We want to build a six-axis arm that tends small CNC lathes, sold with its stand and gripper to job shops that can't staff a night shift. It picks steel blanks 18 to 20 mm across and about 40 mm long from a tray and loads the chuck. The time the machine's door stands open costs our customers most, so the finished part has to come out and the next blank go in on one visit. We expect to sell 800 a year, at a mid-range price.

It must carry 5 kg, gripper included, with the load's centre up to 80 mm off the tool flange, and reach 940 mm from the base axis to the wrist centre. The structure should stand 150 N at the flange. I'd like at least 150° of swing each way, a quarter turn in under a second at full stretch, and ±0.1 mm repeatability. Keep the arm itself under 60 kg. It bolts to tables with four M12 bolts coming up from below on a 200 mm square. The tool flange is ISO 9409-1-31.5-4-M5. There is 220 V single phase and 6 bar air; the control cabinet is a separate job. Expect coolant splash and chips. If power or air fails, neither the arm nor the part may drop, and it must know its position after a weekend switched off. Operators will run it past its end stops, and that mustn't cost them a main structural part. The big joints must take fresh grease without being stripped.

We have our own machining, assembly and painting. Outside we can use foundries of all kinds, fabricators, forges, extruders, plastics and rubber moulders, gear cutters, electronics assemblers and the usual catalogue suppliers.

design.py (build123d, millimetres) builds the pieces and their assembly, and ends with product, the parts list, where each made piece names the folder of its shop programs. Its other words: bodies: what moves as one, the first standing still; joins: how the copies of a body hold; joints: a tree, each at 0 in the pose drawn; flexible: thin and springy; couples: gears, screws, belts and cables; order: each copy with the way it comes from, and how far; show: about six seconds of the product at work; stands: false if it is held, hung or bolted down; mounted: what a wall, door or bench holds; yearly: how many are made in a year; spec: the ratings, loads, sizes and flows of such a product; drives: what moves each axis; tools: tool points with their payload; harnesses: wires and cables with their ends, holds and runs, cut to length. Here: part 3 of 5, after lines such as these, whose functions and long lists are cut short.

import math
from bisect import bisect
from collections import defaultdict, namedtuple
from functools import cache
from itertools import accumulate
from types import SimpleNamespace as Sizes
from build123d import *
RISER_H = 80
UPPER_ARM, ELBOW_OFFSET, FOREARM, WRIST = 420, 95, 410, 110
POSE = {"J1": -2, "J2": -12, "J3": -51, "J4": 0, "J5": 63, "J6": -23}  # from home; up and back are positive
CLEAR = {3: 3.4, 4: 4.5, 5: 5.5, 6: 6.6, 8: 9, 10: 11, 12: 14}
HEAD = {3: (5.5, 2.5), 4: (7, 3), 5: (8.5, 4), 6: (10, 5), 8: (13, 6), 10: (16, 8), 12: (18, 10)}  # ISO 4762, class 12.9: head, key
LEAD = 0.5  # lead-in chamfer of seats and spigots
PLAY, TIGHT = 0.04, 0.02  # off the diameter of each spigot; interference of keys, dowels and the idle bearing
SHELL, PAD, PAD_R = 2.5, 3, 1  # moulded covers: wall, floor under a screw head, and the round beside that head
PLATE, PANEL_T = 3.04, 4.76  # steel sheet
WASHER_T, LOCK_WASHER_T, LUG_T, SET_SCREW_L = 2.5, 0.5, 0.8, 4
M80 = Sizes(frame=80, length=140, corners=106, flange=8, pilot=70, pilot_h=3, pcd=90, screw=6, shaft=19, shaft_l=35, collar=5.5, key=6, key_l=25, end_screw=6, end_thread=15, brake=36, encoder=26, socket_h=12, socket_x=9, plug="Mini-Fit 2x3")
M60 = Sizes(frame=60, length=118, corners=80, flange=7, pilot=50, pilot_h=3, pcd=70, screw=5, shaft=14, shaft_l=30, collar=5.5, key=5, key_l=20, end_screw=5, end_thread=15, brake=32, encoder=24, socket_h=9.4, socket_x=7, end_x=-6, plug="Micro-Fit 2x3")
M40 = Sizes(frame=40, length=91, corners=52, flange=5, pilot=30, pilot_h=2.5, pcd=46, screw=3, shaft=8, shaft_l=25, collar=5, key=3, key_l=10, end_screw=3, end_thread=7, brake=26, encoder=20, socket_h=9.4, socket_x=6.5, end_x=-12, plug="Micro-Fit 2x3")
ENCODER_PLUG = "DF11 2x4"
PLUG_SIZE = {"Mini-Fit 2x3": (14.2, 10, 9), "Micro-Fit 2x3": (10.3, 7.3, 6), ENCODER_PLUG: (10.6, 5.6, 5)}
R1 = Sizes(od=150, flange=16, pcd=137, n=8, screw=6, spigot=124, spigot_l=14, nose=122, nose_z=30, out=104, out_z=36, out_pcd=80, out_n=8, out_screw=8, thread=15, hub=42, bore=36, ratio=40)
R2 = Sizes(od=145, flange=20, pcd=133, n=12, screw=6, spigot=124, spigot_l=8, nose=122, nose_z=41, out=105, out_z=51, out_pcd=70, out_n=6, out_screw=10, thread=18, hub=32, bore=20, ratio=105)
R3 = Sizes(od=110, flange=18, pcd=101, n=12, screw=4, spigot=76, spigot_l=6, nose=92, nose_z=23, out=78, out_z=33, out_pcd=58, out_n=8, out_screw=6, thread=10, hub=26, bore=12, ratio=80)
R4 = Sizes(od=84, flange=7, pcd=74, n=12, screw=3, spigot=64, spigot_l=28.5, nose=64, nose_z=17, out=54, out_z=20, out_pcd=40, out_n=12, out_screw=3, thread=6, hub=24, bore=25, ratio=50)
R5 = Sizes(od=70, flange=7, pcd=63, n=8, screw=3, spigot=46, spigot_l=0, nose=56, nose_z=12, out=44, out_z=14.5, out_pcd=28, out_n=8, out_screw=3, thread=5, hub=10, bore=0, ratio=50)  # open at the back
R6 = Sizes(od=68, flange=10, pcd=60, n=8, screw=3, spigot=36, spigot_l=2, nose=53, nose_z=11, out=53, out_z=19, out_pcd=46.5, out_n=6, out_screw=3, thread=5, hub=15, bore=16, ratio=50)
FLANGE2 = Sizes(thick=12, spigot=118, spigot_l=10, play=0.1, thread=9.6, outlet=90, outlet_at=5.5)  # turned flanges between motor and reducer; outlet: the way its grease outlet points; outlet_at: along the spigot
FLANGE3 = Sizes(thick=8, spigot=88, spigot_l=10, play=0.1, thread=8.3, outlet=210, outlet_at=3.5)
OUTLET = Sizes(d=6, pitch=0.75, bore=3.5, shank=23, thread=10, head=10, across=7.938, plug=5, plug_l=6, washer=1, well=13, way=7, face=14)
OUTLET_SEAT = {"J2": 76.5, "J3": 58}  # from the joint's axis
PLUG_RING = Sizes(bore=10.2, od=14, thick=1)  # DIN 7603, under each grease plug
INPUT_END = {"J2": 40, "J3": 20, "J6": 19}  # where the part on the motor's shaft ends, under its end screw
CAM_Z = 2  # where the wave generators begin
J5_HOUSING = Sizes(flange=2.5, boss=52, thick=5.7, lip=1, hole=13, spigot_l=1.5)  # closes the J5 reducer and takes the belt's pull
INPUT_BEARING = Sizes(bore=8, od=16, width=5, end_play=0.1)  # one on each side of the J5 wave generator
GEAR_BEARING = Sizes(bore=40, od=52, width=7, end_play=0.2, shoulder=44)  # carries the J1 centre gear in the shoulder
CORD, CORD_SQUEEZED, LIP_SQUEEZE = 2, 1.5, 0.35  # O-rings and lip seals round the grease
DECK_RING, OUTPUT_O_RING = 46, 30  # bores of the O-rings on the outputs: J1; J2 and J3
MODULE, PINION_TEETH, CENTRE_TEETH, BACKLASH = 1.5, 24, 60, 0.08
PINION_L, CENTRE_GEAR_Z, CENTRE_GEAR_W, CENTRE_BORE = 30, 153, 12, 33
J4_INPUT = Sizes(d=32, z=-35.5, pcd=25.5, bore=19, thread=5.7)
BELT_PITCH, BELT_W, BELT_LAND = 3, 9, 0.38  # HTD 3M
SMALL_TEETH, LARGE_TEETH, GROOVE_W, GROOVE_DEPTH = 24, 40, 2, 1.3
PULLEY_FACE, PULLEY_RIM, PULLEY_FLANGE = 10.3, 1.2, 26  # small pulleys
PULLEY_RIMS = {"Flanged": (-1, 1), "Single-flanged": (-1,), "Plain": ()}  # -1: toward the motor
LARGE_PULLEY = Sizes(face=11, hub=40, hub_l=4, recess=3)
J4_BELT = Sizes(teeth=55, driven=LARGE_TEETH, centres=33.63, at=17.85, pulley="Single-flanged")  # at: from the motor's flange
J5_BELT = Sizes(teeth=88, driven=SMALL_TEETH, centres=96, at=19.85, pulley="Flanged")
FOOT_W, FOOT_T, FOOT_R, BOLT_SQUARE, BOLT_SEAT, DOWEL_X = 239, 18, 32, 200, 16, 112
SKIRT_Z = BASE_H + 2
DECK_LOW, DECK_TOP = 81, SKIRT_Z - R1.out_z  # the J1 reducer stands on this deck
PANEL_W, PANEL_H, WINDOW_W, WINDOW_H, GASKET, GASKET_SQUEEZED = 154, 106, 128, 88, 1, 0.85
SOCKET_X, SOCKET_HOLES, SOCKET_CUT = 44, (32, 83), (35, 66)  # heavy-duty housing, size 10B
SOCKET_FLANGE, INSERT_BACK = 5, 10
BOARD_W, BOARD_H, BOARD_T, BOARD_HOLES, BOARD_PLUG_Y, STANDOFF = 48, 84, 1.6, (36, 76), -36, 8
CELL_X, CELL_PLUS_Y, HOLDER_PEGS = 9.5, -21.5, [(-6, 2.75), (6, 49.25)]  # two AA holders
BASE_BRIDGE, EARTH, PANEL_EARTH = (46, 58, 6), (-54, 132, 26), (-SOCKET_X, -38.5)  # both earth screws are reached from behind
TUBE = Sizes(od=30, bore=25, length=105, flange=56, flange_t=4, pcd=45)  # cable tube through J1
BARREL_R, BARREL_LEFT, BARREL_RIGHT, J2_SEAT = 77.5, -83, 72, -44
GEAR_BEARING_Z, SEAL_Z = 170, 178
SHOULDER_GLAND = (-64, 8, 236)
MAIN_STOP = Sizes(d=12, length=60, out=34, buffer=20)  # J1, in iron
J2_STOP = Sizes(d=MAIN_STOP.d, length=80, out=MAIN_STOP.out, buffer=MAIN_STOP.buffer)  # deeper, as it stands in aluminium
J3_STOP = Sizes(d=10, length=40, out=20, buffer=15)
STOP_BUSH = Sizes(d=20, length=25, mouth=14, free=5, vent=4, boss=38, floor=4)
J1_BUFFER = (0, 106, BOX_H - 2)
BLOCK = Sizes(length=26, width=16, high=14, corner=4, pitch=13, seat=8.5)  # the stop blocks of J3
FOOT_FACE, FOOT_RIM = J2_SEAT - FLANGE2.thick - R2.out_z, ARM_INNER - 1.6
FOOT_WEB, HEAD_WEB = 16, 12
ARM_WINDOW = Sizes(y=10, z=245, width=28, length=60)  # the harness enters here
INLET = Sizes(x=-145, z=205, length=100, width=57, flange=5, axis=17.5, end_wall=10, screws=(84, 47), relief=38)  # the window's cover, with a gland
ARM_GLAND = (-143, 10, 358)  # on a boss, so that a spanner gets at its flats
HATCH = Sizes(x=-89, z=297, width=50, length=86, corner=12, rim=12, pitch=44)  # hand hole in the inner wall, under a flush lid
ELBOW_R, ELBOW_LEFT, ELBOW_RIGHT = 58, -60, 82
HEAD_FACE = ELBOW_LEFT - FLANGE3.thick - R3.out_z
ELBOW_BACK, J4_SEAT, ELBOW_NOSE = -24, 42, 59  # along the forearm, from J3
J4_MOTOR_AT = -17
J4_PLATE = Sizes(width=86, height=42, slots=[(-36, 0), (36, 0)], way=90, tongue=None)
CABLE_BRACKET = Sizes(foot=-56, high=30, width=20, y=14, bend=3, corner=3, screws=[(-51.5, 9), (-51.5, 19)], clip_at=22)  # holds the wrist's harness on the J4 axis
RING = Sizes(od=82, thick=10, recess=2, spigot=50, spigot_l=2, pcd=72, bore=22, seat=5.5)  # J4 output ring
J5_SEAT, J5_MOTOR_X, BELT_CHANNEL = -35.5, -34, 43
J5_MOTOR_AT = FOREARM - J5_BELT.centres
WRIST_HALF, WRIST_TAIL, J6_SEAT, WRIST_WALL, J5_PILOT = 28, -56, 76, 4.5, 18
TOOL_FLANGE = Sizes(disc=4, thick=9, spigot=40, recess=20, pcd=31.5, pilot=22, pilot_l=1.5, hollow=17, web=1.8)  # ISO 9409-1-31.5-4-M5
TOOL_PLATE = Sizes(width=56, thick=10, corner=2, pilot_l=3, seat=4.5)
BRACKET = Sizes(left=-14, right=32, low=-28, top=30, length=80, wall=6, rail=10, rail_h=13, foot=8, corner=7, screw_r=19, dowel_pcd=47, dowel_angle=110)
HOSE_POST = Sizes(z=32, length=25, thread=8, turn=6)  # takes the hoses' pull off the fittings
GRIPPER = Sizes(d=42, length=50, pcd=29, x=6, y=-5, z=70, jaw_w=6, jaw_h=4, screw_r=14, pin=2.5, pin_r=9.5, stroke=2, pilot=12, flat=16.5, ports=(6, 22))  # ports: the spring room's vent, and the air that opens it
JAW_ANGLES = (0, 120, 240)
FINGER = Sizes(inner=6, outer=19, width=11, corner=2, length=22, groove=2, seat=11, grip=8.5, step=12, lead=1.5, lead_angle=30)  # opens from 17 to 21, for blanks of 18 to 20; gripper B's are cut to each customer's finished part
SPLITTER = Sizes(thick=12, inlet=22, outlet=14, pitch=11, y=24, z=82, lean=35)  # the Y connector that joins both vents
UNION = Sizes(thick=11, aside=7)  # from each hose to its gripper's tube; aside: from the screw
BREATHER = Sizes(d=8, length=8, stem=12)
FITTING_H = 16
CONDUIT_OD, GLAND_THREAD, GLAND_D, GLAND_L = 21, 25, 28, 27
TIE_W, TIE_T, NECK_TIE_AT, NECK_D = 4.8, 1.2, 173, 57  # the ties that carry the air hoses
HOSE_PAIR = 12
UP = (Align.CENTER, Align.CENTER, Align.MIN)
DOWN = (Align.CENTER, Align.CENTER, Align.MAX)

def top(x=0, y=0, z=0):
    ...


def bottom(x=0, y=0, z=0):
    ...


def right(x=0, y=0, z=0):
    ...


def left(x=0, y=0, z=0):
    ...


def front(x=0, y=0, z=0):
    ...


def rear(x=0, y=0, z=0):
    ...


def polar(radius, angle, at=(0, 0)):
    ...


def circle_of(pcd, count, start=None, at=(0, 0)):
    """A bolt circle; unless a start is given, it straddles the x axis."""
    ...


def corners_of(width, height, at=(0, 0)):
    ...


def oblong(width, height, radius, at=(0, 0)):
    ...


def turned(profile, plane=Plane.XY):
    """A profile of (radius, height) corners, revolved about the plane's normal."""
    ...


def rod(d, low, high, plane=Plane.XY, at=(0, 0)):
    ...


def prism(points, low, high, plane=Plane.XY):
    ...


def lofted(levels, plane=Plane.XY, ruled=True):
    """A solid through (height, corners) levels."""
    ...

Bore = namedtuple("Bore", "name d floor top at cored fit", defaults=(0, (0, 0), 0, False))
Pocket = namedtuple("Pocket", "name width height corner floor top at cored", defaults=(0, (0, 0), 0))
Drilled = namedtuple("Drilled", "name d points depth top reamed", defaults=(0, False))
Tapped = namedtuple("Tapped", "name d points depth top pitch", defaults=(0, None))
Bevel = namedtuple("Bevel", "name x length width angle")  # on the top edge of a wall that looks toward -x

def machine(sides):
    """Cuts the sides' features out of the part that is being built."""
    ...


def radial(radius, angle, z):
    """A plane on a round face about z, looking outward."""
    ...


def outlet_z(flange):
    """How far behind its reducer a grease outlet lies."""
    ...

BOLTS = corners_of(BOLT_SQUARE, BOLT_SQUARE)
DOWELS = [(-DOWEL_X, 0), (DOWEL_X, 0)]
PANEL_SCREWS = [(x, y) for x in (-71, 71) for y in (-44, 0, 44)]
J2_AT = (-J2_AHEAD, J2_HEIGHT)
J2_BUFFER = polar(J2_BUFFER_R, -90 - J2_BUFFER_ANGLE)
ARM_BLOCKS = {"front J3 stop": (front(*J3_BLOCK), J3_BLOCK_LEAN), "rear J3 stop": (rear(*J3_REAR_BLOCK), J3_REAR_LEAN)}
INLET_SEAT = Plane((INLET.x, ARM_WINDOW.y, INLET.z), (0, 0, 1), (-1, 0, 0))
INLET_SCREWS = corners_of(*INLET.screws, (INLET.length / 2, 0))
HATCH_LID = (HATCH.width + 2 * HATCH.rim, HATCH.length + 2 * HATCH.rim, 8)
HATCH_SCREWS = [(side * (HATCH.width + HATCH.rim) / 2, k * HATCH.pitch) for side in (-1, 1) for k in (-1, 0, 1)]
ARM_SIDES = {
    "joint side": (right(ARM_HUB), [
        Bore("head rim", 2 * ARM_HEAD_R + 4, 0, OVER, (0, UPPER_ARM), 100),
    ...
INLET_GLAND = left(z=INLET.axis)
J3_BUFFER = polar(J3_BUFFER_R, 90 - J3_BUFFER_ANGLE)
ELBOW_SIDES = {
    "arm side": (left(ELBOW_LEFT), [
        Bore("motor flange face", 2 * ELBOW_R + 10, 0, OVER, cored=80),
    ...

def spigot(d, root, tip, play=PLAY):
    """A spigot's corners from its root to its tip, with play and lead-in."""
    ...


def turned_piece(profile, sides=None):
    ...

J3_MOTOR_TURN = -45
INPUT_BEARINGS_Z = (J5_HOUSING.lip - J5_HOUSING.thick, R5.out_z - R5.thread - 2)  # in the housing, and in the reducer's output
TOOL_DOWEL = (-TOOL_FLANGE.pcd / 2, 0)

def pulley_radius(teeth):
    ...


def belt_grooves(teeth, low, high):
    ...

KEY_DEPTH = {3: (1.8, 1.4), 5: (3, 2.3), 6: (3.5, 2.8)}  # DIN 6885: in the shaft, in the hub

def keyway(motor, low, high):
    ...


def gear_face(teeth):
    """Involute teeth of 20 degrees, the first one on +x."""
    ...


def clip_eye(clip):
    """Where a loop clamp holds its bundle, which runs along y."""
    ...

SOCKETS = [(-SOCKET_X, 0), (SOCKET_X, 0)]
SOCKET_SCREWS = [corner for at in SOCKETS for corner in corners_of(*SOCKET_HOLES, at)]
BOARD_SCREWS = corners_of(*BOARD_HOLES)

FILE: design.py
def make_connector_plate():
    with BuildPart() as plate:
        with BuildSketch():
            RectangleRounded(PANEL_W, PANEL_H, 6)
            with Locations(SOCKETS):
                RectangleRounded(*SOCKET_CUT, 2, mode=Mode.SUBTRACT)
            for points, d in ((PANEL_SCREWS, CLEAR[4]), ([*SOCKET_SCREWS, PANEL_EARTH], 4), (BOARD_SCREWS, 3)):
                with Locations(points):
                    Circle(d / 2, mode=Mode.SUBTRACT)
        extrude(amount=PANEL_T)
    return plate.part


def make_gasket():
    with BuildPart() as gasket:
        with BuildSketch():
            RectangleRounded(PANEL_W, PANEL_H, 6)
            RectangleRounded(WINDOW_W, WINDOW_H + 2, 3, mode=Mode.SUBTRACT)
            with Locations(PANEL_SCREWS):
                Circle(CLEAR[4] / 2, mode=Mode.SUBTRACT)
        extrude(amount=GASKET)
    return gasket.part


def make_inlet_cover_gasket():
    with BuildPart() as gasket:
        with BuildSketch():
            with Locations((INLET.length / 2, 0)):
                RectangleRounded(INLET.length, INLET.width, 8)
            with Locations((ARM_WINDOW.z - INLET.z, 0)):
                RectangleRounded(ARM_WINDOW.length, ARM_WINDOW.width, 3, mode=Mode.SUBTRACT)
            with Locations(INLET_SCREWS):
                Circle(CLEAR[4] / 2, mode=Mode.SUBTRACT)
        extrude(amount=GASKET)
    return gasket.part


def make_arm_lid():
    with BuildPart() as lid:
        with BuildSketch():
            RectangleRounded(*HATCH_LID)
            with Locations(HATCH_SCREWS):
                Circle(CLEAR[4] / 2, mode=Mode.SUBTRACT)
        extrude(amount=PLATE)
    return lid.part


def make_arm_lid_gasket():
    with BuildPart() as gasket:
        with BuildSketch():
            RectangleRounded(*HATCH_LID)
            RectangleRounded(HATCH.width, HATCH.length, HATCH.corner, mode=Mode.SUBTRACT)
            with Locations(HATCH_SCREWS):
                Circle(CLEAR[4] / 2, mode=Mode.SUBTRACT)
        extrude(amount=GASKET)
    return gasket.part


def make_end_washer():
    with BuildPart() as washer:
        Cylinder(M80.shaft / 2 + 4, PLATE, align=UP)
        Hole(CLEAR[M80.end_screw] / 2)
    return washer.part


def make_battery_board():
    with BuildPart() as board:
        Box(BOARD_W, BOARD_H, BOARD_T, align=UP)
        with Locations(BOARD_SCREWS):
            Hole(1.6)
        with Locations((-CELL_X, CELL_PLUS_Y), (CELL_X, CELL_PLUS_Y)), Locations(HOLDER_PEGS):
            Hole(1.3)
    return board.part


# ================================================================== milled pieces
BLOCK_SCREWS = circle_of(BLOCK.pitch, 2, 0)
BLOCK_SIDES = {"top": (top(z=BLOCK.high), [
    *[Bore("counterbore", 9.5, BLOCK.seat - BLOCK.high, at=at) for at in BLOCK_SCREWS],
    Drilled("screw holes", CLEAR[5], BLOCK_SCREWS, BLOCK.seat + 1, BLOCK.seat - BLOCK.high)])}


def make_stop_block():
    with BuildPart() as block:
        with BuildSketch():
            RectangleRounded(BLOCK.length, BLOCK.width, BLOCK.corner)
        extrude(amount=BLOCK.high)
        machine(BLOCK_SIDES)
    return block.part


BRACKET_SCREWS = [(0, 0), *(polar(BRACKET.screw_r, POSE["J6"] + angle) for angle in (0, 90))]
BRACKET_DOWELS = circle_of(BRACKET.dowel_pcd, 2, BRACKET.dowel_angle)
TOOL_PLATE_SIDES = {"tool side": (top(z=TOOL_PLATE.thick), [
    *[Bore("counterbore", 9.5, TOOL_PLATE.seat - TOOL_PLATE.thick, at=at) for at in circle_of(TOOL_FLANGE.pcd, 4)],
    Drilled("screw holes", CLEAR[5], circle_of(TOOL_FLANGE.pcd, 4), TOOL_PLATE.seat + 1, TOOL_PLATE.seat - TOOL_PLATE.thick),
    Drilled("dowel hole", 5.03, [TOOL_DOWEL], TOOL_PLATE.thick + 1, reamed=True),
    Drilled("bracket dowel holes", 5 - TIGHT, BRACKET_DOWELS, 5, reamed=True),
    Tapped("bracket threads", 5, [(0, 0), (BRACKET.screw_r, 0), (0, BRACKET.screw_r)], TOOL_PLATE.thick + TOOL_PLATE.pilot_l + 1)])}


def make_tool_plate():
    with BuildPart() as plate:
        with BuildSketch():
            RectangleRounded(TOOL_PLATE.width, TOOL_PLATE.width, TOOL_PLATE.corner)
        extrude(amount=TOOL_PLATE.thick)
        add(turned([(0, 0), *spigot(TOOL_FLANGE.recess, 0, -TOOL_PLATE.pilot_l), (0, -TOOL_PLATE.pilot_l)]))
        machine(TOOL_PLATE_SIDES)
    return plate.part


# The faces that the two grippers stand on; x points away from the flange.
GRIPPER_SEATS = [Plane((GRIPPER.x, BRACKET.low, GRIPPER.z), (0, 0, 1), (0, -1, 0)), Plane((BRACKET.left, GRIPPER.y, GRIPPER.z), (0, 0, 1), (-1, 0, 0))]
GRIPPER_HOLES = [Drilled("gripper pilot", GRIPPER.pilot, [(0, 0)], BRACKET.wall + 1, reamed=True), Drilled("gripper screw holes", CLEAR[3], circle_of(GRIPPER.pcd, 4), BRACKET.wall + 1)]
POST_SEAT = rear(BRACKET.left + BRACKET.rail / 2, BRACKET.top, HOSE_POST.z)
BRACKET_SIDES = {
    "side wall": (GRIPPER_SEATS[1], [*GRIPPER_HOLES, Tapped("thread for the air connectors", 3, [(SPLITTER.z - GRIPPER.z, SPLITTER.y - GRIPPER.y)], BRACKET.rail + 1)]),
    "floor": (GRIPPER_SEATS[0], GRIPPER_HOLES),
    "top": (POST_SEAT, [Tapped("thread for the hose post", 5, [(0, 0)], HOSE_POST.thread + 1.5)]),
    "foot": (bottom(z=TOOL_PLATE.thick), [
        Drilled("screw holes", CLEAR[5], [(x, -y) for x, y in BRACKET_SCREWS], BRACKET.foot + 1),
        Drilled("dowel holes", 5.02, circle_of(BRACKET.dowel_pcd, 2, -BRACKET.dowel_angle - POSE["J6"]), BRACKET.foot + 0.5, reamed=True)])}


def make_gripper_bracket():
    b, z = BRACKET, TOOL_PLATE.thick
    with BuildPart() as bracket:
        with Locations((b.left, b.low, z)):
            Box(b.right - b.left, b.top - b.low, b.length, align=Align.MIN)
        for thick, high in ((b.rail, 2 * b.length), (b.wall, b.top - b.low - b.wall - b.rail_h)):
            with BuildSketch(right(b.left + thick, b.low + b.wall, z + b.foot)):
                RectangleRounded(high, 2 * b.length, b.corner, align=Align.MIN)
            extrude(amount=b.right - b.left, mode=Mode.SUBTRACT)
        machine(BRACKET_SIDES)
    return bracket.part


FINGER_SIDES = {
    "tip": (top(z=FINGER.length), [
        Pocket("step that the blank stops on", 14, 22, 5, -FINGER.step, at=(FINGER.grip - 7, 0)),
        Bevel("lead-in", FINGER.grip, FINGER.width + 2, FINGER.lead, FINGER.lead_angle),
        Bore("counterbore", 6, FINGER.seat - FINGER.length, at=(GRIPPER.screw_r, 0)),
        Drilled("screw hole", CLEAR[3], [(GRIPPER.screw_r, 0)], FINGER.seat + 1, FINGER.seat - FINGER.length)]),
    "foot": (bottom(z=-FINGER.groove), [
        Pocket("groove for the jaw", 26, GRIPPER.jaw_w + 0.06, 2.5, -FINGER.groove, at=(GRIPPER.screw_r, 0)),
        Drilled("dowel hole", GRIPPER.pin - TIGHT / 2, [(GRIPPER.pin_r, 0)], 3, -FINGER.groove, reamed=True)])}


def make_finger():
    with BuildPart() as finger:
        with BuildSketch(Plane.XY.offset(-FINGER.groove)):
            with Locations(((FINGER.inner + FINGER.outer) / 2, 0)):
                RectangleRounded(FINGER.outer - FINGER.inner, FINGER.width, FINGER.corner)
        extrude(amount=FINGER.length + FINGER.groove)
        machine(FINGER_SIDES)
    return finger.part


# ================================================================== bought: servo motors
def motor_section(motor, low, high, room):
    """A length of a motor's square housing, with its corners cut away for the screws, and a room for what turns."""
    notch = 0.2 * motor.frame
    with BuildPart() as housing:
        with BuildSketch(Plane.XY.offset(low)):
            Rectangle(motor.frame, motor.frame)
            with PolarLocations(motor.pcd / 2 - HEAD[motor.screw][0] / 2 - 1 + notch, 4, 45):
                Circle(notch, mode=Mode.SUBTRACT)
        extrude(amount=high - low)
        add([rod(*r) for r in room], mode=Mode.SUBTRACT)
    return housing.part


def motor_stator(m):
    end = m.brake + m.encoder - m.length
    with BuildPart() as stator:
        with BuildSketch():
            Rectangle(m.frame, m.frame)
            Circle(m.corners / 2, mode=Mode.INTERSECT)
            with Locations(circle_of(m.pcd, 4)):
                Circle(CLEAR[m.screw] / 2, mode=Mode.SUBTRACT)
        extrude(amount=-m.flange)
        add(turned([(0, 0), *spigot(m.pilot, 0, m.pilot_h), (0, m.pilot_h)]))
        add(motor_section(m, end, -m.flange, [(m.frame / 2 + 1, end + 5, -m.flange - 3)]))
        Hole(m.shaft / 2 + 1.53)
    return stator.part


def motor_brake(m):
    low = m.encoder - m.length
    return motor_section(m, low, low + m.brake, [(0.7 * m.frame + 1, low + 4, low + 9), (m.shaft + 4, low, 0)])


def motor_sockets(m, in_end=False):
    """Plug and mouth of the power socket and of the encoder socket."""
    if in_end:
        return [(m.plug, bottom(m.end_x, 6, -m.length)), (ENCODER_PLUG, bottom(m.end_x, -6, -m.length))]
    return [(plug, top(side * m.socket_x, (m.frame + m.socket_h) / 2, m.encoder - m.length)) for plug, side in ((m.plug, -1), (ENCODER_PLUG, 1))]


def motor_encoder(m, in_end=False):
    high = m.encoder - m.length
    with BuildPart() as encoder:
        add(motor_section(m, -m.length, high, [(0.6 * m.frame + 2, high - 10, high)]))
        if not in_end:
            add(prism(oblong(2 * m.socket_x + PLUG_SIZE[m.plug][0] + 2, m.socket_h + 2, 1, (0, (m.frame + m.socket_h) / 2 - 1)), high - 14, high))
        for plug, mouth in motor_sockets(m, in_end):
            add(prism(corners_of(*PLUG_SIZE[plug][:2]), -PLUG_SIZE[plug][2], 0, mouth), mode=Mode.SUBTRACT)
    return encoder.part


def key_seat(m):
    """The floor of the keyway in a motor's shaft, on its +x side."""
    return Plane((m.shaft / 2 - KEY_DEPTH[m.key][0], 0, m.shaft_l - 2 - m.key_l / 2), (0, 0, 1), (1, 0, 0))


def parallel_key(m, less=0):
    with BuildPart() as key:
        with BuildSketch():
            SlotOverall(m.key_l, m.key - less)
        extrude(amount=m.key)
    return key.part


def motor_rotor(m):
    back = m.encoder - m.length
    with BuildPart() as rotor:
        add(turned([(0, back - 7), (m.shaft / 2 + 1.5, back - 7), (m.shaft / 2 + 1.5, m.collar), *spigot(m.shaft, m.collar, m.shaft_l, PLAY / 2), (0, m.shaft_l)]))
        add(rod(m.frame / 2, back + m.brake + 5.5, -m.flange - 3.5))  # magnets
        add(rod(0.7 * m.frame, back + 4.3, back + 8.7))  # brake disc
        add(rod(0.6 * m.frame, back - 6, back - 5))  # code disc
        add(key_seat(m).location * parallel_key(m, TIGHT), mode=Mode.SUBTRACT)
        add(rod(m.end_screw, m.shaft_l - m.end_thread, m.shaft_l), mode=Mode.SUBTRACT)
    return rotor.part


# ================================================================== bought: reducers
def inside_of(r):
    """Where a reducer's output bearing runs, and how far its rooms go."""
    race = min(r.out - PLAY, r.nose - 8) / 2
    return Sizes(race=race, back=min(race, r.spigot / 2 - 5), floor=min(3, 0.75 * r.spigot_l) - r.spigot_l,
                 rollers=(r.nose_z - 4) / 2 + 0.5, roller=r.od / 36)


def reducer_bearing(r, play=0):
    """The ring of rollers between case and output."""
    i = inside_of(r)
    return turned([polar(i.roller + play, angle, (i.race, i.rollers)) for angle in range(0, 360, 90)])


def lip_seal(bore, od, width, low=0):
    r, rim, high = bore / 2 - LIP_SQUEEZE, od / 2, low + width
    back = (rim - r) / 4
    return turned([(r, low + width / 2), (r + back, low + width / 2), (r + 1.5 * back, high - 1.5), (rim - back, high - 1.5), (rim - back, low), (rim, low), (rim, high), (r + back / 2, high), (r, high - 1.5)])


def reducer_seal(r):
    return lip_seal(2 * inside_of(r).race, 2 * inside_of(r).race + 6, 4, r.nose_z - 4)


def reducer_case(r):
    i = inside_of(r)
    if r.spigot_l:
        back = [(i.race + 0.05, 1), (i.back + 0.5, 1), (i.back + 0.5, i.floor), (r.hub / 2 + 0.05, i.floor), (r.hub / 2 + 0.05, -r.spigot_l), *spigot(r.spigot, 0, -r.spigot_l)[::-1]]
    else:
        back = [(i.race + 0.05, CAM_Z), (r.spigot / 2, CAM_Z), (r.spigot / 2, 0)]
    with BuildPart() as case:
        add(turned([(r.od / 2, 0), (r.od / 2, r.flange), *spigot(r.nose, r.flange, r.nose_z), (i.race + 0.05, r.nose_z), *back]))
        add(reducer_bearing(r), mode=Mode.SUBTRACT)
        add(rod(2 * i.race + 6, r.nose_z - 4, r.nose_z), mode=Mode.SUBTRACT)  # seat of the output's lip seal
        if r in (R1, R2, R3):  # O-ring groove; grease passes through the back
            add(turned(corners_of(3.2, 2.7, (r.spigot / 2, -r.spigot_l / 2))), mode=Mode.SUBTRACT)
            add([rod(7, -r.spigot_l, i.floor, at=at) for at in circle_of(2 * i.back - 8, r.n, 0)], mode=Mode.SUBTRACT)
        add([rod(CLEAR[r.screw], 0, r.flange, at=at) for at in circle_of(r.pcd, r.n)], mode=Mode.SUBTRACT)
    return case.part


def reducer_output(r):
    """The carrier of a cycloidal reducer, or the cup and flange of a strain wave one."""
    i, cycloidal = inside_of(r), r in (R1, R2)
    with BuildPart() as output:
        add(rod(2 * i.race, 1.5 if r.spigot_l else CAM_Z, r.nose_z + 0.5))
        add(turned([(0, r.nose_z + 0.5), *spigot(r.out, r.nose_z + 0.5, r.out_z), (0, r.out_z)]))
        if cycloidal:
            add(rod(2 * i.back - 1, i.floor + 0.5, 2))
        add(rod(r.hub + 1 if cycloidal else 2 * i.race - 9, -r.spigot_l, r.out_z - r.thread - 2), mode=Mode.SUBTRACT)
        add(reducer_bearing(r, 0.07), mode=Mode.SUBTRACT)
        add([rod(r.out_screw, r.out_z - r.thread, r.out_z, at=at) for at in circle_of(r.out_pcd, r.out_n)], mode=Mode.SUBTRACT)
        if r.bore:
            Hole(r.bore / 2)
        if r is R5:
            add(turned([(0, r.out_z), *spigot(J5_PILOT, r.out_z, r.out_z + 3), (0, r.out_z + 3)]))
            add([rod(d, 0, INPUT_BEARINGS_Z[1] + INPUT_BEARING.width + more) for d, more in ((INPUT_BEARING.od, 0), (J5_HOUSING.hole, 0.5))], mode=Mode.SUBTRACT)
        if r is R6:
            add(rod(TOOL_FLANGE.pilot, r.out_z - 2, r.out_z), mode=Mode.SUBTRACT)
    return output.part


def cam_disc(r):
    return rod(2 * inside_of(r).race - 10, CAM_Z, r.out_z - r.thread - 3)

def keyed_input(r, m, flange, end):
    """The input gear or wave generator that sits on a motor's shaft."""
    face = -flange.thick - flange.spigot_l
    shaft_end = face + m.shaft_l + 0.5
    with BuildPart() as hub:
        add(rod(r.hub, face + m.collar, min(end, shaft_end + 6)))
        add(rod(18, 0, end) if r is R2 else cam_disc(r))
        add([rod(m.shaft, face, shaft_end), keyway(m, face, shaft_end)], mode=Mode.SUBTRACT)
        if r is R3:  # grease passes through the cam
            add([rod(6, 0, end, at=at) for at in circle_of(r.hub + 14, 4)], mode=Mode.SUBTRACT)
        Hole(CLEAR[m.end_screw] / 2)
    return hub.part


def make_j1_centre_gear():
    with BuildPart() as gear:
        extrude(Pos(0, 0, SKIRT_Z - CENTRE_GEAR_Z) * gear_face(CENTRE_TEETH), CENTRE_GEAR_W, (0, 0, -1))
        add(rod(R1.hub, SKIRT_Z - CENTRE_GEAR_Z, R1.out_z - R1.thread - 2.5))
        seat, end = SKIRT_Z - GEAR_BEARING_Z, SKIRT_Z - GEAR_BEARING_Z - GEAR_BEARING.width
        add(rod(GEAR_BEARING.shoulder, seat, SKIRT_Z - CENTRE_GEAR_Z - CENTRE_GEAR_W))
        add(turned([(0, seat), *spigot(GEAR_BEARING.bore, seat, end, -TIGHT), (0, end)]))
        Hole(CENTRE_BORE / 2)
    return gear.part


def make_j4_wave_generator():
    with BuildPart() as shaft:
        add(rod(R4.hub, J4_INPUT.z + 1, R4.out_z - 1))
        add(turned([(0, -R4.spigot_l - 0.4), *spigot(J4_INPUT.d, -R4.spigot_l - 0.4, J4_INPUT.z), (0, J4_INPUT.z)]))
        add(cam_disc(R4))
        add([rod(3, J4_INPUT.z, J4_INPUT.z + J4_INPUT.thread, at=at) for at in circle_of(J4_INPUT.pcd, 6)], mode=Mode.SUBTRACT)
        Hole(J4_INPUT.bore / 2)
    return shaft.part


J5_PULLEY_Z = J5_MOTOR_X - J5_BELT.at - J5_SEAT + R5.flange
J5_KEY_SEAT = Plane((key_seat(M40).origin.X, 0, J5_PULLEY_Z), (0, 0, 1), (1, 0, 0))


def make_j5_wave_generator():
    b, (outer, inner) = INPUT_BEARING, INPUT_BEARINGS_Z
    tip = J5_PULLEY_Z - M40.key_l / 2 - 1
    with BuildPart() as shaft:
        add(turned([(0, outer), *spigot(M40.shaft, outer, tip, PLAY / 2), (0, tip)]))
        add(turned([(0, outer), *spigot(b.bore, outer, inner + b.width, -TIGHT / 4), (0, inner + b.width)]))
        add([rod(R5.hub, outer + b.width, inner - b.end_play), cam_disc(R5)])
        add(J5_KEY_SEAT.location * parallel_key(M40, TIGHT), mode=Mode.SUBTRACT)
    return shaft.part


def o_ring(bore, stretch=0):
    with BuildPart() as ring:
        with BuildSketch(Plane.XZ):
            with Locations(((bore + stretch + CORD) / 2, 0)):
                Circle(CORD / 2)
        revolve(axis=Axis.Z)
    return ring.part


# ================================================================== bought: belts, bearings, fittings
def timing_pulley(kind):
    """Origin in the belt's middle."""
    half, reach = PULLEY_FACE / 2, PULLEY_FLANGE / 2
    with BuildPart() as pulley:
        Cylinder(pulley_radius(SMALL_TEETH), PULLEY_FACE)
        add(belt_grooves(SMALL_TEETH, -half, half), mode=Mode.SUBTRACT)
        for side in PULLEY_RIMS[kind]:
            with Locations((0, 0, side * (half + PULLEY_RIM / 2))):
                Cylinder(reach, PULLEY_RIM)
        add([rod(M40.shaft, -reach, reach), keyway(M40, -reach, reach), rod(3, 0, reach, right())], mode=Mode.SUBTRACT)
    return pulley.part


def belt_line(belt):
    """Pitch radii, slant and length of the straight runs; the motor is at the origin, the reducer on +x."""
    r1, r2 = (teeth * BELT_PITCH / (2 * math.pi) for teeth in (SMALL_TEETH, belt.driven))
    slant = math.asin((r1 - r2) / belt.centres)
    return r1, r2, slant, belt.centres * math.cos(slant)


def pulley_turns(belt):
    """How the two pulleys stand so that their grooves take the belt's teeth."""
    r1, r2, slant, run = belt_line(belt)
    return [90 - math.degrees(slant + s / r) for s, r in ((BELT_PITCH / 2, r1), (BELT_PITCH / 2 - run % BELT_PITCH, r2))]


def timing_belt(belt):
    r1, r2, a, run = belt_line(belt)
    def point(s, out):
        for x, r, start, wrap in ((belt.centres, r2, math.pi / 2 - a, math.pi - 2 * a), (0, r1, a - math.pi / 2, math.pi + 2 * a)):
            if s < run + r * wrap or x == 0:
                t, before = start - max(s - run, 0) / r, max(run - s, 0)
                return x + (r + out) * math.cos(t) - before * math.sin(t), (r + out) * math.sin(t) + before * math.cos(t)
            s -= run + r * wrap
    tooth = [(-0.95, 0), (-0.5, 1.1), (0.5, 1.1), (0.95, 0)]
    marks = [0, *accumulate((run, r2 * (math.pi - 2 * a), run))]
    with BuildPart() as band:
        with BuildSketch(Plane.XY.offset(-BELT_W / 2)):
            with BuildLine():
                p = [point(s, 0.8) for s in marks]
                Line(p[0], p[1])
                ThreePointArc(p[1], (belt.centres + r2 + 0.8, 0), p[2])
                Line(p[2], p[3])
                ThreePointArc(p[3], (-r1 - 0.8, 0), p[0])
            make_face()
            Polygon([point((k + 0.5) * BELT_PITCH + u, -BELT_LAND - h) for k in range(belt.teeth) for u, h in tooth][::-1], align=None, mode=Mode.SUBTRACT)
        extrude(amount=BELT_W)
    return band.part


def bearing_ring(b, outer):
    middle, half, ball = (b.bore + b.od) / 4 + (0.03 if outer else -0.03), b.width / 2, (b.od - b.bore) / 10
    rim = b.od / 2 if outer else b.bore / 2
    return turned_piece([(rim, 0, 0.3), (rim, b.width, 0.3), (middle, b.width), (middle, half + ball), (middle + ball, half), (middle, half - ball), (middle, 0)])


def hexagon(across, low, high):
    return prism([polar(across / math.sqrt(3), 60 * k) for k in range(6)], low, high)


@cache
def cap_screw(d, length):
    head, key = HEAD[d]
    tip = min(0.12 * d, 0.6)
    with BuildPart() as screw:
        add(turned([(0, -length), (d / 2 - tip, -length), (d / 2, tip - length), (d / 2, 0), (head / 2, 0), (head / 2, 0.9 * d), (0.45 * head, d), (0, d)]))
        add(hexagon(key, 0.45 * d, d), mode=Mode.SUBTRACT)
    return screw.part


def make_pinion_bolt():
    """ISO 4017 M6 x 16: its low head clears the back of the J1 reducer."""
    with BuildPart() as bolt:
        Cylinder(M80.end_screw / 2, 16, align=DOWN)
        add(hexagon(10, 0, 4))
    return bolt.part


def make_j6_end_screw():
    """ISO 7380 M3 x 8: its low head lies under the tool flange."""
    with BuildPart() as screw:
        add(turned([(0, -8), (1.15, -8), (1.5, -7.65), (1.5, 0), (2.85, 0), (2.85, 0.4, 0.3), (1.15, 1.65), (0, 1.65)]))
        add(hexagon(1.95, 0.6, 1.65), mode=Mode.SUBTRACT)
    return screw.part


def set_screw(d, length):
    with BuildPart() as screw:
        Cylinder(d / 2, length, align=DOWN)
        add(hexagon(d / 2, -2, 0), mode=Mode.SUBTRACT)
    return screw.part


def dowel(d, length):
    lead = min(d / 10, LEAD)
    return turned_piece([(0, 0), (d / 2 - lead, 0), (d / 2, lead), (d / 2, length - lead), (d / 2 - lead, length), (0, length)])


def washer(bore, od, thick):
    return turned_piece([(bore / 2, 0), (od / 2, 0), (od / 2, thick), (bore / 2, thick)])


def make_lock_washer():
    with BuildPart() as washer:
        with BuildSketch():
            Circle(4)
            Circle(2.15, mode=Mode.SUBTRACT)
            with PolarLocations(4, 8):
                Rectangle(2, 1.2, mode=Mode.SUBTRACT)
        extrude(amount=LOCK_WASHER_T)
    return washer.part


def make_grease_plug():
    with BuildPart() as plug:
        add(turned([(0, -8), (4.3, -8), (5, -7.3), (5, 0), (7, 0), (7, 2.5), (6.5, 3), (0, 3)]))
        add(hexagon(5, -2, 3), mode=Mode.SUBTRACT)
    return plug.part


def buffer(stop):
    return turned_piece([(stop.d / 2 - 0.25, 0), (stop.buffer / 2, 0), (stop.buffer / 2, stop.out), (stop.d / 2 - 0.25, stop.out)])


def standoff(d, across, length, stud, socket):
    with BuildPart() as post:
        add([hexagon(across, 0, length), rod(d, -stud, 0)])
        add(rod(d, length - socket, length), mode=Mode.SUBTRACT)
    return post.part


def make_socket_housing():
    with BuildPart() as housing:
        add([prism(oblong(43, 93, 4), 0, SOCKET_FLANGE), prism(oblong(43, 73, 4), SOCKET_FLANGE, 28)])
        add([rod(6, -25, 25, right(0, y, 17)) for y in (-22, 22)])  # pins for the hood's levers
        add(prism(oblong(*SOCKET_CUT, 2), 0, 28), mode=Mode.SUBTRACT)
        with Locations(corners_of(*SOCKET_HOLES)):
            Hole(CLEAR[4] / 2)
    return housing.part


def make_socket_insert():
    with BuildPart() as insert:
        add([prism(oblong(*SOCKET_CUT, 2), 2, 20), prism(oblong(SOCKET_CUT[0] - 3, SOCKET_CUT[1] - 14, 2), -INSERT_BACK, 2)])
        with Locations((0, 0, 20)):
            with GridLocations(4.6, 6.5, 6, 7):
                Cylinder(0.8, 6, align=UP)
            with GridLocations(0, 56, 1, 2):  # the earth blades stand out further than the pins, and so meet first
                Box(8, 1.5, 8, align=UP)
    return insert.part


def make_conduit_gland():
    with BuildPart() as gland:
        add([turned([(0, -10), (GLAND_THREAD / 2, -10), (GLAND_THREAD / 2, 0), (GLAND_D / 2, 0), (GLAND_D / 2, GLAND_L, 1), (0, GLAND_L)]), hexagon(30, 0, 5)])
        add(turned([(0, -10), (11, -10), (9.5, -7), (9.5, 2), (CONDUIT_OD / 2, 2), (CONDUIT_OD / 2, GLAND_L), (0, GLAND_L)]), mode=Mode.SUBTRACT)
    return gland.part


def loop_clamp(c):
    eye, half = front(*clip_eye(c)), c.width / 2
    with BuildPart() as clip:
        add(rod(c.d + 2 * c.band, -half, half, eye))
        add(prism([(1 - half, -half, half - 2), (eye.origin.X, -half), (eye.origin.X, half), (1 - half, half, half - 2)], 0, c.band))
        add([rod(c.d, -half, half, eye), rod(CLEAR[c.screw], 0, c.band)], mode=Mode.SUBTRACT)
    return clip.part


def tie_eye(d):
    """The second loop of a tie round a diameter d; it holds the hoses aslant."""
    return Pos(0, 0, (d + HOSE_PAIR) / 2 + TIE_T + 0.1) * Rot(0, 0, -35)


def hose_tie(d):
    loops = [(d, front()), (HOSE_PAIR, Plane(tie_eye(d) * front().location))]
    with BuildPart() as tie:
        add([rod(size + 2 * TIE_T, -TIE_W / 2, TIE_W / 2, plane) for size, plane in loops])
        add([rod(size, -TIE_W, TIE_W, plane) for size, plane in loops], mode=Mode.SUBTRACT)
    return tie.part


def jaw_section(play):
    w, floor = GRIPPER.jaw_w / 2 + play, GRIPPER.length - 6 - play
    half = [(w + 2, floor), (w + 2, floor + 3 + 2 * play), (w, floor + 3 + 2 * play), (w, GRIPPER.length + GRIPPER.jaw_h)]
    return half + [(-x, y) for x, y in half[::-1]]


def make_gripper_body():
    g = GRIPPER
    with BuildPart() as gripper:
        add(turned([(0, -2), *spigot(g.pilot, 0, -2)[::-1], (g.d / 2, 0), (g.d / 2, g.length - 1), (g.d / 2 - 1, g.length), (0, g.length)]))
        add(prism(corners_of(8, 30, (g.flat + 4, 0)), 0, g.length - 12), mode=Mode.SUBTRACT)
        add([Rot(0, 0, angle) * prism(jaw_section(0.03), g.screw_r - 7, g.d, right()) for angle in JAW_ANGLES], mode=Mode.SUBTRACT)
        add([rod(3, 0, 6, at=at) for at in circle_of(g.pcd, 4)] + [rod(5, -5, 0, right(g.flat, 0, z)) for z in g.ports], mode=Mode.SUBTRACT)
    return gripper.part


def make_gripper_jaw():
    high = GRIPPER.length + GRIPPER.jaw_h
    with BuildPart() as jaw:
        add(prism(jaw_section(0), GRIPPER.screw_r - 7, GRIPPER.screw_r + 4.5, right()))
        add([rod(3, high - 6, high, at=(GRIPPER.screw_r, 0)), rod(GRIPPER.pin + PLAY / 2, high - 3.5, high, at=(GRIPPER.pin_r, 0))], mode=Mode.SUBTRACT)
    return jaw.part


def make_air_fitting():
    with BuildPart() as fitting:
        add([turned([(0, -4), (2.5, -4), (2.5, 0), (3.9, 0), (3.9, FITTING_H - 2), (3, FITTING_H - 2), (3, FITTING_H - 1), (4, FITTING_H - 1), (4, FITTING_H), (0, FITTING_H)]), hexagon(8, 0, 4)])
        add([rod(2.5, -4, 3), rod(4.1, 3, FITTING_H)], mode=Mode.SUBTRACT)
    return fitting.part


def make_y_connector():
    """Origin on its screw hole, which runs along x; the 6 mm port looks toward -z, the 4 mm ports toward +z."""
    s = SPLITTER
    outlets = [(0, side * s.pitch / 2) for side in (-1, 1)]
    with BuildPart() as connector:
        add(lofted([(-12, oblong(s.thick, s.thick + 1, 5)), (-4, oblong(s.thick, s.thick + s.pitch, 5)), (4, oblong(s.thick, s.thick + s.pitch, 5))]))
        add([rod(s.thick - 0.5, -s.inlet, -12), *(rod(10, 4, s.outlet, at=at) for at in outlets)])
        add([rod(6.1, -s.inlet, -9), prism(oblong(3, s.pitch + 3, 1), -9, -5), *(rod(4.1, -6, s.outlet, at=at) for at in outlets), rod(CLEAR[3], -s.thick, s.thick, right())], mode=Mode.SUBTRACT)
    return connector.part


def make_reducing_union():
    """It lies as the Y connector does, with its bore beside the screw hole."""
    s, u, bore = SPLITTER, UNION, (0, UNION.aside)
    with BuildPart() as union:
        add(prism(oblong(u.thick, u.thick + u.aside, 2, (0, u.aside / 2)), -6, 4))
        add([rod(u.thick - 0.5, -s.inlet, -6, at=bore), rod(10, 4, s.outlet, at=bore)])
        add([rod(6.1, -s.inlet, -9, at=bore), rod(3, -9, 1, at=bore), rod(4.1, 1, s.outlet, at=bore), rod(CLEAR[3], -u.thick, u.thick, right())], mode=Mode.SUBTRACT)
    return union.part


def make_breather():
    b = BREATHER
    return turned_piece([(2, -b.stem), (3.05, -b.stem), (3.05, 0), (b.d / 2, 0), (b.d / 2, b.length, 1), (0, b.length), (0, b.length - 2), (2, b.length - 2)])


# ================================================================== where each copy sits, in the order of assembly
F0 = Pos(0, 0, RISER_H)
F1 = F0 * Rot(0, 0, POSE["J1"])
F2 = F1 * Pos(0, *J2_AT) * Rot(-POSE["J2"], 0, 0)
F3 = F2 * Pos(0, 0, UPPER_ARM) * Rot(-POSE["J3"], 0, 0)
F4 = F3 * Pos(0, 0, ELBOW_OFFSET) * Rot(0, -POSE["J4"], 0)
F5 = F4 * Pos(0, -FOREARM, 0) * Rot(-POSE["J5"], 0, 0)
TOOL = F5 * front(0, -WRIST).location
F6 = TOOL * Rot(0, 0, POSE["J6"])
FLIP = Rot(180, 0, 0)

places, bodies, joins, order = defaultdict(list), defaultdict(list), [], []


def on(frame, plane):
    return frame * plane.location


def lift(frame, z):
    return frame * Pos(0, 0, z)


def spot(frame, *point):
    return [round(v, 3) for v in (frame * Pos(*point or (0, 0, 0))).position]


def way(frame, *direction):
    return [round(v, 6) for v in (frame * Pos(Vector(direction or (0, 0, 1)).normalized())).position - frame.position]


def copy(piece, link, place):
    places[piece].append(place)
    bodies[link].append(f"{piece}-{len(places[piece])}")
    return bodies[link][-1]


def put(steps, copies, frame=None, travel=40):
    """A step of the order: the copies come down the frame's z axis."""
    steps.append({"put": copies, "from": way(frame), "travel": travel} if frame else {"put": copies})
    return copies


def fit(steps, piece, link, place, frame=None, travel=40):
    return put(steps, [copy(piece, link, place)], (frame or place) if steps else None, travel)[0]


def screws(steps, d, length, link, frame, points=((0, 0),)):
    return put(steps, [copy(f"Screw M{d}x{length}", link, frame * Pos(*p[:2])) for p in points], frame, length + 10)


def slip_in(steps, piece, link, place, rise, side):
    """A copy that comes from the side, and then down its z axis."""
    steps.append({"put": [copy(piece, link, place)], "path": [[rise * v for v in way(place)], [80 * v for v in way(place, *side, 0)]]})


def bring(steps, name, bench, frame, travel):
    """What was built aside goes in as one."""
    steps.append({"group": name, "steps": bench})
    put(steps, ["@" + name], frame, travel)


def face_ring(steps, bore, link, face):
    fit(steps, f"O-ring {bore}", link, lift(face, CORD_SQUEEZED / 2), travel=20)


def stop_pin(steps, stop, link, housing, face):
    pin = fit(steps, f"Stop pin {stop.length}", link, lift(face, stop.out - stop.length))
    joins.extend([[pin, housing, "press"], [fit(steps, f"Buffer {stop.buffer}", link, face), pin, "press"]])


def bearing(steps, name, housing, shaft, place, frame=None):
    """Its outer ring belongs to the housing's body and its inner ring to the shaft's."""
    return put(steps, [copy(f"{name} outer ring", housing, place), copy(f"{name} inner ring", shaft, place)], frame or place)


def reducer(steps, axis, r, frame, fixed, moving, feed, feed_body, feed_turn=0, come=None):
    parts = [copy(f"{axis} reducer case", fixed, frame), copy(f"{axis} output bearing", fixed, frame), copy(f"{axis} reducer output", moving, frame), copy(f"{axis} {feed}", feed_body, frame * Rot(0, 0, feed_turn))]
    put(steps, [*parts, copy(f"{axis} output seal", fixed, frame)], come, 70)


def motor(steps, axis, m, frame, link, shaft=None, encoder="encoder"):
    """A motor on the bench, with its key; shaft: how its rotor stands."""
    name, shaft = f"Motor {m.frame}", shaft or frame
    parts = put(steps, [copy(f"{name} stator", link, frame), copy(f"{name} rotor", f"{axis} rotor", shaft), copy(f"{name} brake", link, frame), copy(f"{name} {encoder}", link, frame)])
    joins.append([fit(steps, f"Key {m.key}", f"{axis} rotor", on(shaft, key_seat(m)), travel=15), parts[1], "press"])
    return Sizes(stator=parts[0], rotor=parts[1], encoder=parts[3], frame=frame, sockets=motor_sockets(m, encoder != "encoder"))


def motor_screws(steps, m, length, link, frame):
    screws(steps, m.screw, length, link, lift(frame, -m.flange) * FLIP, circle_of(m.pcd, 4))


def inline_drive(axis, r, m, flange, frame, fixed, moving, feed, screw_l, end_screw_l=0, turn=0):
    """Motor, flange and reducer, built on the bench."""
    bench, unit, seat = [], [], lift(frame, -flange.thick - flange.spigot_l) * Rot(0, 0, turn)
    MOTORS[axis] = motor(bench, axis, m, seat, fixed, encoder="encoder" if m is M80 else "end encoder")
    face_ring(bench, m.pilot - 2 * CORD, fixed, lift(seat, m.pilot_h))
    fit(bench, f"{axis} motor flange", fixed, frame, travel=50)
    motor_screws(bench, m, screw_l, fixed, seat)
    if end_screw_l:
        reducer(unit, axis, r, frame, fixed, moving, feed, f"{axis} rotor", turn)
        fit(unit, f"O-ring {r.spigot - 4}", fixed, lift(frame, -r.spigot_l / 2), frame * FLIP)
        bring(bench, f"{axis} reducer", unit, frame, 60)
        screws(bench, m.end_screw, end_screw_l, f"{axis} rotor", lift(frame, INPUT_END[axis]))
    else:
        reducer(bench, axis, r, frame, fixed, moving, feed, f"{axis} rotor", turn, frame)
        fit(bench, f"{axis} end screw", f"{axis} rotor", lift(frame, INPUT_END[axis]), travel=20)
    return bench


def small_pulley(steps, kind, link, place):
    pulley = fit(steps, f"{kind} pulley", link, place)
    fit(steps, "Set screw", link, on(place, right(key_seat(M40).origin.X + M40.key + SET_SCREW_L)), travel=15)
    return pulley


def belt_motor(axis, belt, frame, link, shaft):
    """A small motor with its slotted plate and pulley, built on the bench."""
    bench = []
    MOTORS[axis] = motor(bench, axis, M40, frame * Rot(0, 0, 90), link, shaft)
    fit(bench, f"{axis} motor plate", link, frame)
    motor_screws(bench, M40, 8, link, frame)
    MOTORS[axis].pulley = small_pulley(bench, belt.pulley, f"{axis} rotor", lift(shaft, belt.at))
    return bench


def stop_block(steps, link, frame):
    block = fit(steps, "Stop block", link, frame)
    screws(steps, 5, 16, link, lift(frame, BLOCK.seat), BLOCK_SCREWS)
    return block


def earth_screw(steps, length, link, seat):
    fit(steps, "Lock washer", link, lift(seat, LUG_T))
    return screws(steps, 4, length, link, lift(seat, LUG_T + LOCK_WASHER_T))[0]


def cover(piece, link, face, points, d=4, length=10, travel=100):
    fit(order, f"{piece} gasket", link, face, travel=travel)
    fit(order, piece, link, lift(face, GASKET_SQUEEZED), travel=travel)
    screws(order, d, length, link, lift(face, GASKET_SQUEEZED + PAD), points)


def hold(frame, at, along, **how):
    return {"at": spot(frame, *at), "along": way(frame, *along), **how}


def tie_on(name, d, link, frame, around):
    tie = copy(f"Hose tie {d}", link, frame)
    order.append({"put": [tie], "in_place": "tied"})
    joins.append([tie, around, "tie"])
    CLIPS[name] = hold(frame * tie_eye(d), (0, 0, 0), (0, 1, 0), by=tie)


def grease_outlet(steps, axis, flange, link, frame):
    """Sealant locks the pipe and fills its way through the wall. Its plug comes out before grease is pumped in."""
    seat = on(frame, radial(OUTLET_SEAT[axis], flange.outlet, outlet_z(flange)))
    fit(steps, "Grease outlet", link, seat, travel=OUTLET.shank + 5)
    fit(steps, "Sealing washer", link, lift(seat, OUTLET.head), travel=10)
    screws(steps, OUTLET.plug, OUTLET.plug_l, link, lift(seat, OUTLET.head + OUTLET.washer))


def grease_plug(link, face):
    fit(order, "Plug ring", link, face)
    fit(order, "Grease plug", link, lift(face, PLUG_RING.thick))


def screw_clip(steps, name, clip, link, seat, angle, come=None, travel=20):
    place = seat * Rot(0, 0, angle)
    CLIPS[name] = hold(place, clip_eye(clip), (0, 1, 0), by=fit(steps, f"Loop clamp {clip.d}", link, place, come, travel))
    screws(steps, clip.screw, clip.screw_l, link, lift(seat, clip.band))


MOTORS, CLIPS = {}, {}

# Riser, base and J1
fit(order, "Riser", "base", Pos())
for pin in put(order, [copy("Dowel 8", "base", Pos(*at, RISER_H - 10)) for at in DOWELS], F0):
    joins.append([pin, "Riser-1", "press"])
pedestal, unit, J1 = [], [], on(F0, bottom(z=SKIRT_Z))
J1_CASE = on(F1, bottom(z=SKIRT_Z))
fit(pedestal, "Shoulder", "shoulder", F1)
joins.append([fit(pedestal, "Lip seal", "shoulder", lift(F1, SEAL_Z), J1, 70), "Shoulder-1", "press"])
put(unit, [*(copy(f"J1 {part}", "shoulder", J1_CASE) for part in ("reducer case", "output bearing", "output seal")), copy("J1 reducer output", "base", J1)])
fit(unit, "O-ring 120", "shoulder", lift(J1, -R1.spigot_l / 2), F0)
bench = []  # the centre gear is delivered beside its reducer, and stands on the anvil while its bearing is pressed on
fit(bench, "J1 centre gear", "J1 input", J1_CASE * Rot(0, 0, 180 / CENTRE_TEETH))
joins.append([bearing(bench, "Gear bearing", "shoulder", "J1 input", lift(F1, GEAR_BEARING_Z))[1], "J1 centre gear-1", "press"])
bring(unit, "J1 input", bench, F1, 40)
bring(pedestal, "J1 reducer", unit, J1, 60)
screws(pedestal, R1.screw, 30, "shoulder", lift(J1_CASE, R1.flange), circle_of(R1.pcd, R1.n))
bench = []
stop_pin(bench, MAIN_STOP, "base", fit(bench, "Base", "base", F0), F0 * Pos(*J1_BUFFER))
face_ring(bench, DECK_RING, "base", lift(F0, DECK_TOP - CORD_SQUEEZED))
bring(pedestal, "base", bench, J1, 60)
screws(pedestal, R1.out_screw, 25, "base", on(F0, bottom(z=DECK_LOW)), circle_of(R1.out_pcd, R1.out_n))
face_ring(pedestal, TUBE.od, "base", on(F0, bottom(z=DECK_LOW + CORD_SQUEEZED)))
bench = []
fit(bench, "Cable tube", "base", lift(F0, DECK_LOW))
joins.append([fit(bench, "Tube liner", "base", lift(F0, DECK_LOW), travel=120), "Cable tube-1", "press"])
bring(pedestal, "cable tube", bench, J1, 200)
screws(pedestal, 4, 10, "base", on(F0, bottom(z=DECK_LOW - TUBE.flange_t)), circle_of(TUBE.pcd, 3, 90))
bring(order, "pedestal", pedestal, F0, 60)
put(order, [copy("Washer M12", "base", F0 * Pos(*at, BOLT_SEAT)) for at in BOLTS], F0)
screws(order, 12, 35, "base", lift(F0, BOLT_SEAT + WASHER_T), BOLTS)

# J2 and the upper arm
J2 = on(F1, left(J2_SEAT - FLANGE2.thick, *J2_AT))
bring(order, "J2 drive", inline_drive("J2", R2, M80, FLANGE2, J2, "shoulder", "upper arm", "input gear", 16, 40, 90), J2, 220)
places["J2 reducer output"] = [on(F2, left(J2_SEAT - FLANGE2.thick))]
screws(order, R2.screw, 45, "shoulder", lift(J2, R2.flange), circle_of(R2.pcd, R2.n))
grease_outlet(order, "J2", FLANGE2, "shoulder", J2)
stop_pin(order, J2_STOP, "shoulder", "Shoulder-1", on(F1, left(BARREL_LEFT, *J2_AT)) * Pos(*J2_BUFFER))
INLET_COVER = lift(on(F2, INLET_SEAT), GASKET_SQUEEZED)
GLANDS = [on(F1, left(*SHOULDER_GLAND)), on(F2, left(*ARM_GLAND)), on(F3, ELBOW_SIDES["gland"][0]), on(INLET_COVER, INLET_GLAND)]
fit(order, "Conduit gland", "shoulder", GLANDS[0])
bench = []
fit(bench, "Upper arm", "upper arm", F2)
for face, z in ((FOOT_FACE, 0), (HEAD_FACE, UPPER_ARM)):
    face_ring(bench, OUTPUT_O_RING, "upper arm", on(F2, right(face - CORD_SQUEEZED, 0, z)))
bring(order, "upper arm", bench, J2, 60)
FOOT_DISH, HEAD_DISH = on(F2, left(FOOT_FACE - FOOT_WEB)), on(F2, left(HEAD_FACE - HEAD_WEB, 0, UPPER_ARM))
screws(order, R2.out_screw, 30, "upper arm", FOOT_DISH, circle_of(R2.out_pcd, R2.out_n))
fit(order, "Conduit gland", "upper arm", GLANDS[1])
for name in ARM_BLOCKS:
    stop_block(order, "upper arm", on(F2, ARM_SIDES[name][0]))

# The elbow, with the J3 and J4 drives
elbow, J3, J4 = [], on(F3, left(ELBOW_LEFT - FLANGE3.thick)), on(F3, front(0, -J4_SEAT, ELBOW_OFFSET))
fit(elbow, "Elbow", "elbow", F3)
bring(elbow, "J3 drive", inline_drive("J3", R3, M60, FLANGE3, J3, "elbow", "upper arm", "wave generator", 14, 16, J3_MOTOR_TURN), J3, 160)
places["J3 reducer output"] = [on(F2, left(ELBOW_LEFT - FLANGE3.thick, 0, UPPER_ARM))]
screws(elbow, R3.screw, 35, "elbow", lift(J3, R3.flange), circle_of(R3.pcd, R3.n))
grease_outlet(elbow, "J3", FLANGE3, "elbow", J3)
J3_STOP_FACE = on(F3, left(ELBOW_LEFT)) * Pos(*J3_BUFFER)
joins.append([fit(elbow, "Stop bush", "elbow", lift(J3_STOP_FACE, -STOP_BUSH.length)), "Elbow-1", "press"])
stop_pin(elbow, J3_STOP, "elbow", "Stop bush-1", J3_STOP_FACE)
fit(elbow, "Conduit gland", "elbow", GLANDS[2])
J4_MOTOR = on(F3, front(0, -J4_MOTOR_AT, ELBOW_OFFSET - J4_BELT.centres))
J4_LINE, (motor_turn, reducer_turn), unit = J4_MOTOR * Rot(0, 0, 90), pulley_turns(J4_BELT), []
J4_INPUT_END = lift(J4, J4_INPUT.z) * Rot(0, 0, 90 + reducer_turn) * FLIP
reducer(unit, "J4", R4, J4, "elbow", "forearm", "wave generator", "J4 input", 90 + reducer_turn)
fit(unit, "J4 pulley", "J4 input", J4_INPUT_END)
screws(unit, 3, 16, "J4 input", lift(J4_INPUT_END, LARGE_PULLEY.face), circle_of(J4_INPUT.pcd, 6))
bring(elbow, "J4 reducer", unit, J4, 90)
screws(elbow, R4.screw, 14, "elbow", lift(J4, R4.flange), circle_of(R4.pcd, R4.n))
fit(elbow, "Cable sleeve", "forearm", lift(J4, R4.out_z), travel=100)
fit(elbow, "Output ring", "forearm", lift(J4, R4.out_z))
screws(elbow, R4.out_screw, 10, "forearm", lift(J4, R4.out_z + RING.seat), circle_of(R4.out_pcd, R4.out_n))
# The slack belt goes on first, up to the large pulley's hub; the motor's pulley then enters it with its open end.
fit(elbow, "J4 belt", "elbow", lift(J4_LINE, J4_BELT.at), J4 * FLIP)
bring(elbow, "J4 motor", belt_motor("J4", J4_BELT, J4_MOTOR, "elbow", J4_LINE * Rot(0, 0, motor_turn)), J4 * FLIP, 70)
screws(elbow, 4, 10, "elbow", J4_MOTOR * FLIP, J4_PLATE.slots)
ELBOW_FACE = on(F3, ELBOW_SIDES["back"][0])
fit(elbow, "Cable bracket", "elbow", ELBOW_FACE)
screws(elbow, 4, 10, "elbow", lift(ELBOW_FACE, PLATE), CABLE_BRACKET.screws)
bring(order, "elbow", elbow, J3 * FLIP, 80)
screws(order, R3.out_screw, 20, "upper arm", HEAD_DISH, circle_of(R3.out_pcd, R3.out_n))

# The inlet cover: with it, every ring that the arm's harness is threaded through is in place.
bench = []
fit(bench, "Inlet cover", "upper arm", INLET_COVER)
fit(bench, "Conduit gland", "upper arm", GLANDS[3])
fit(order, "Inlet cover gasket", "upper arm", on(F2, INLET_SEAT))
bring(order, "inlet cover", bench, INLET_COVER, 40)
screws(order, 4, 12, "upper arm", lift(INLET_COVER, INLET.flange), INLET_SCREWS)

# The forearm and the wrist
forearm, unit, J5 = [], [], on(F4, right(J5_SEAT - R5.flange, -FOREARM))
J5_MOTOR, (motor_turn, reducer_turn) = on(F4, left(J5_MOTOR_X, -J5_MOTOR_AT)), pulley_turns(J5_BELT)
J5_INPUT = J5 * Rot(0, 0, 180 - reducer_turn)
fit(forearm, "Forearm", "forearm", F4)
fit(forearm, "Wrist", "wrist", F5, J4, 130)
put(unit, [*(copy(f"J5 {part}", "forearm", J5) for part in ("reducer case", "output bearing", "output seal")), copy("J5 reducer output", "wrist", on(F5, right(J5_SEAT - R5.flange)))])
bench = []
fit(bench, "J5 wave generator", "J5 input", J5_INPUT)
for link, z, side in (("forearm", INPUT_BEARINGS_Z[0], J5_MOTOR), ("wrist", INPUT_BEARINGS_Z[1] - INPUT_BEARING.end_play, J5)):
    joins.append([bearing(bench, "Input bearing", link, "J5 input", lift(J5, z), side)[1], "J5 wave generator-1", "press"])
bring(unit, "J5 input", bench, J5_MOTOR, 30)
fit(unit, "J5 input housing", "forearm", J5, J5_MOTOR)
joins.append([fit(unit, "Key 3", "J5 input", on(J5_INPUT, J5_KEY_SEAT), travel=45), "J5 wave generator-1", "press"])
J5_PULLEY = small_pulley(unit, "Plain", "J5 input", on(J5_INPUT, bottom(z=J5_PULLEY_Z)))
bring(forearm, "J5 reducer", unit, J5_MOTOR, 50)
screws(forearm, R5.screw, 16, "forearm", lift(J5 * FLIP, J5_HOUSING.flange), circle_of(R5.pcd, R5.n))
screws(forearm, R5.out_screw, 8, "wrist", on(F5, right(WRIST_WALL - WRIST_HALF)), circle_of(R5.out_pcd, R5.out_n))
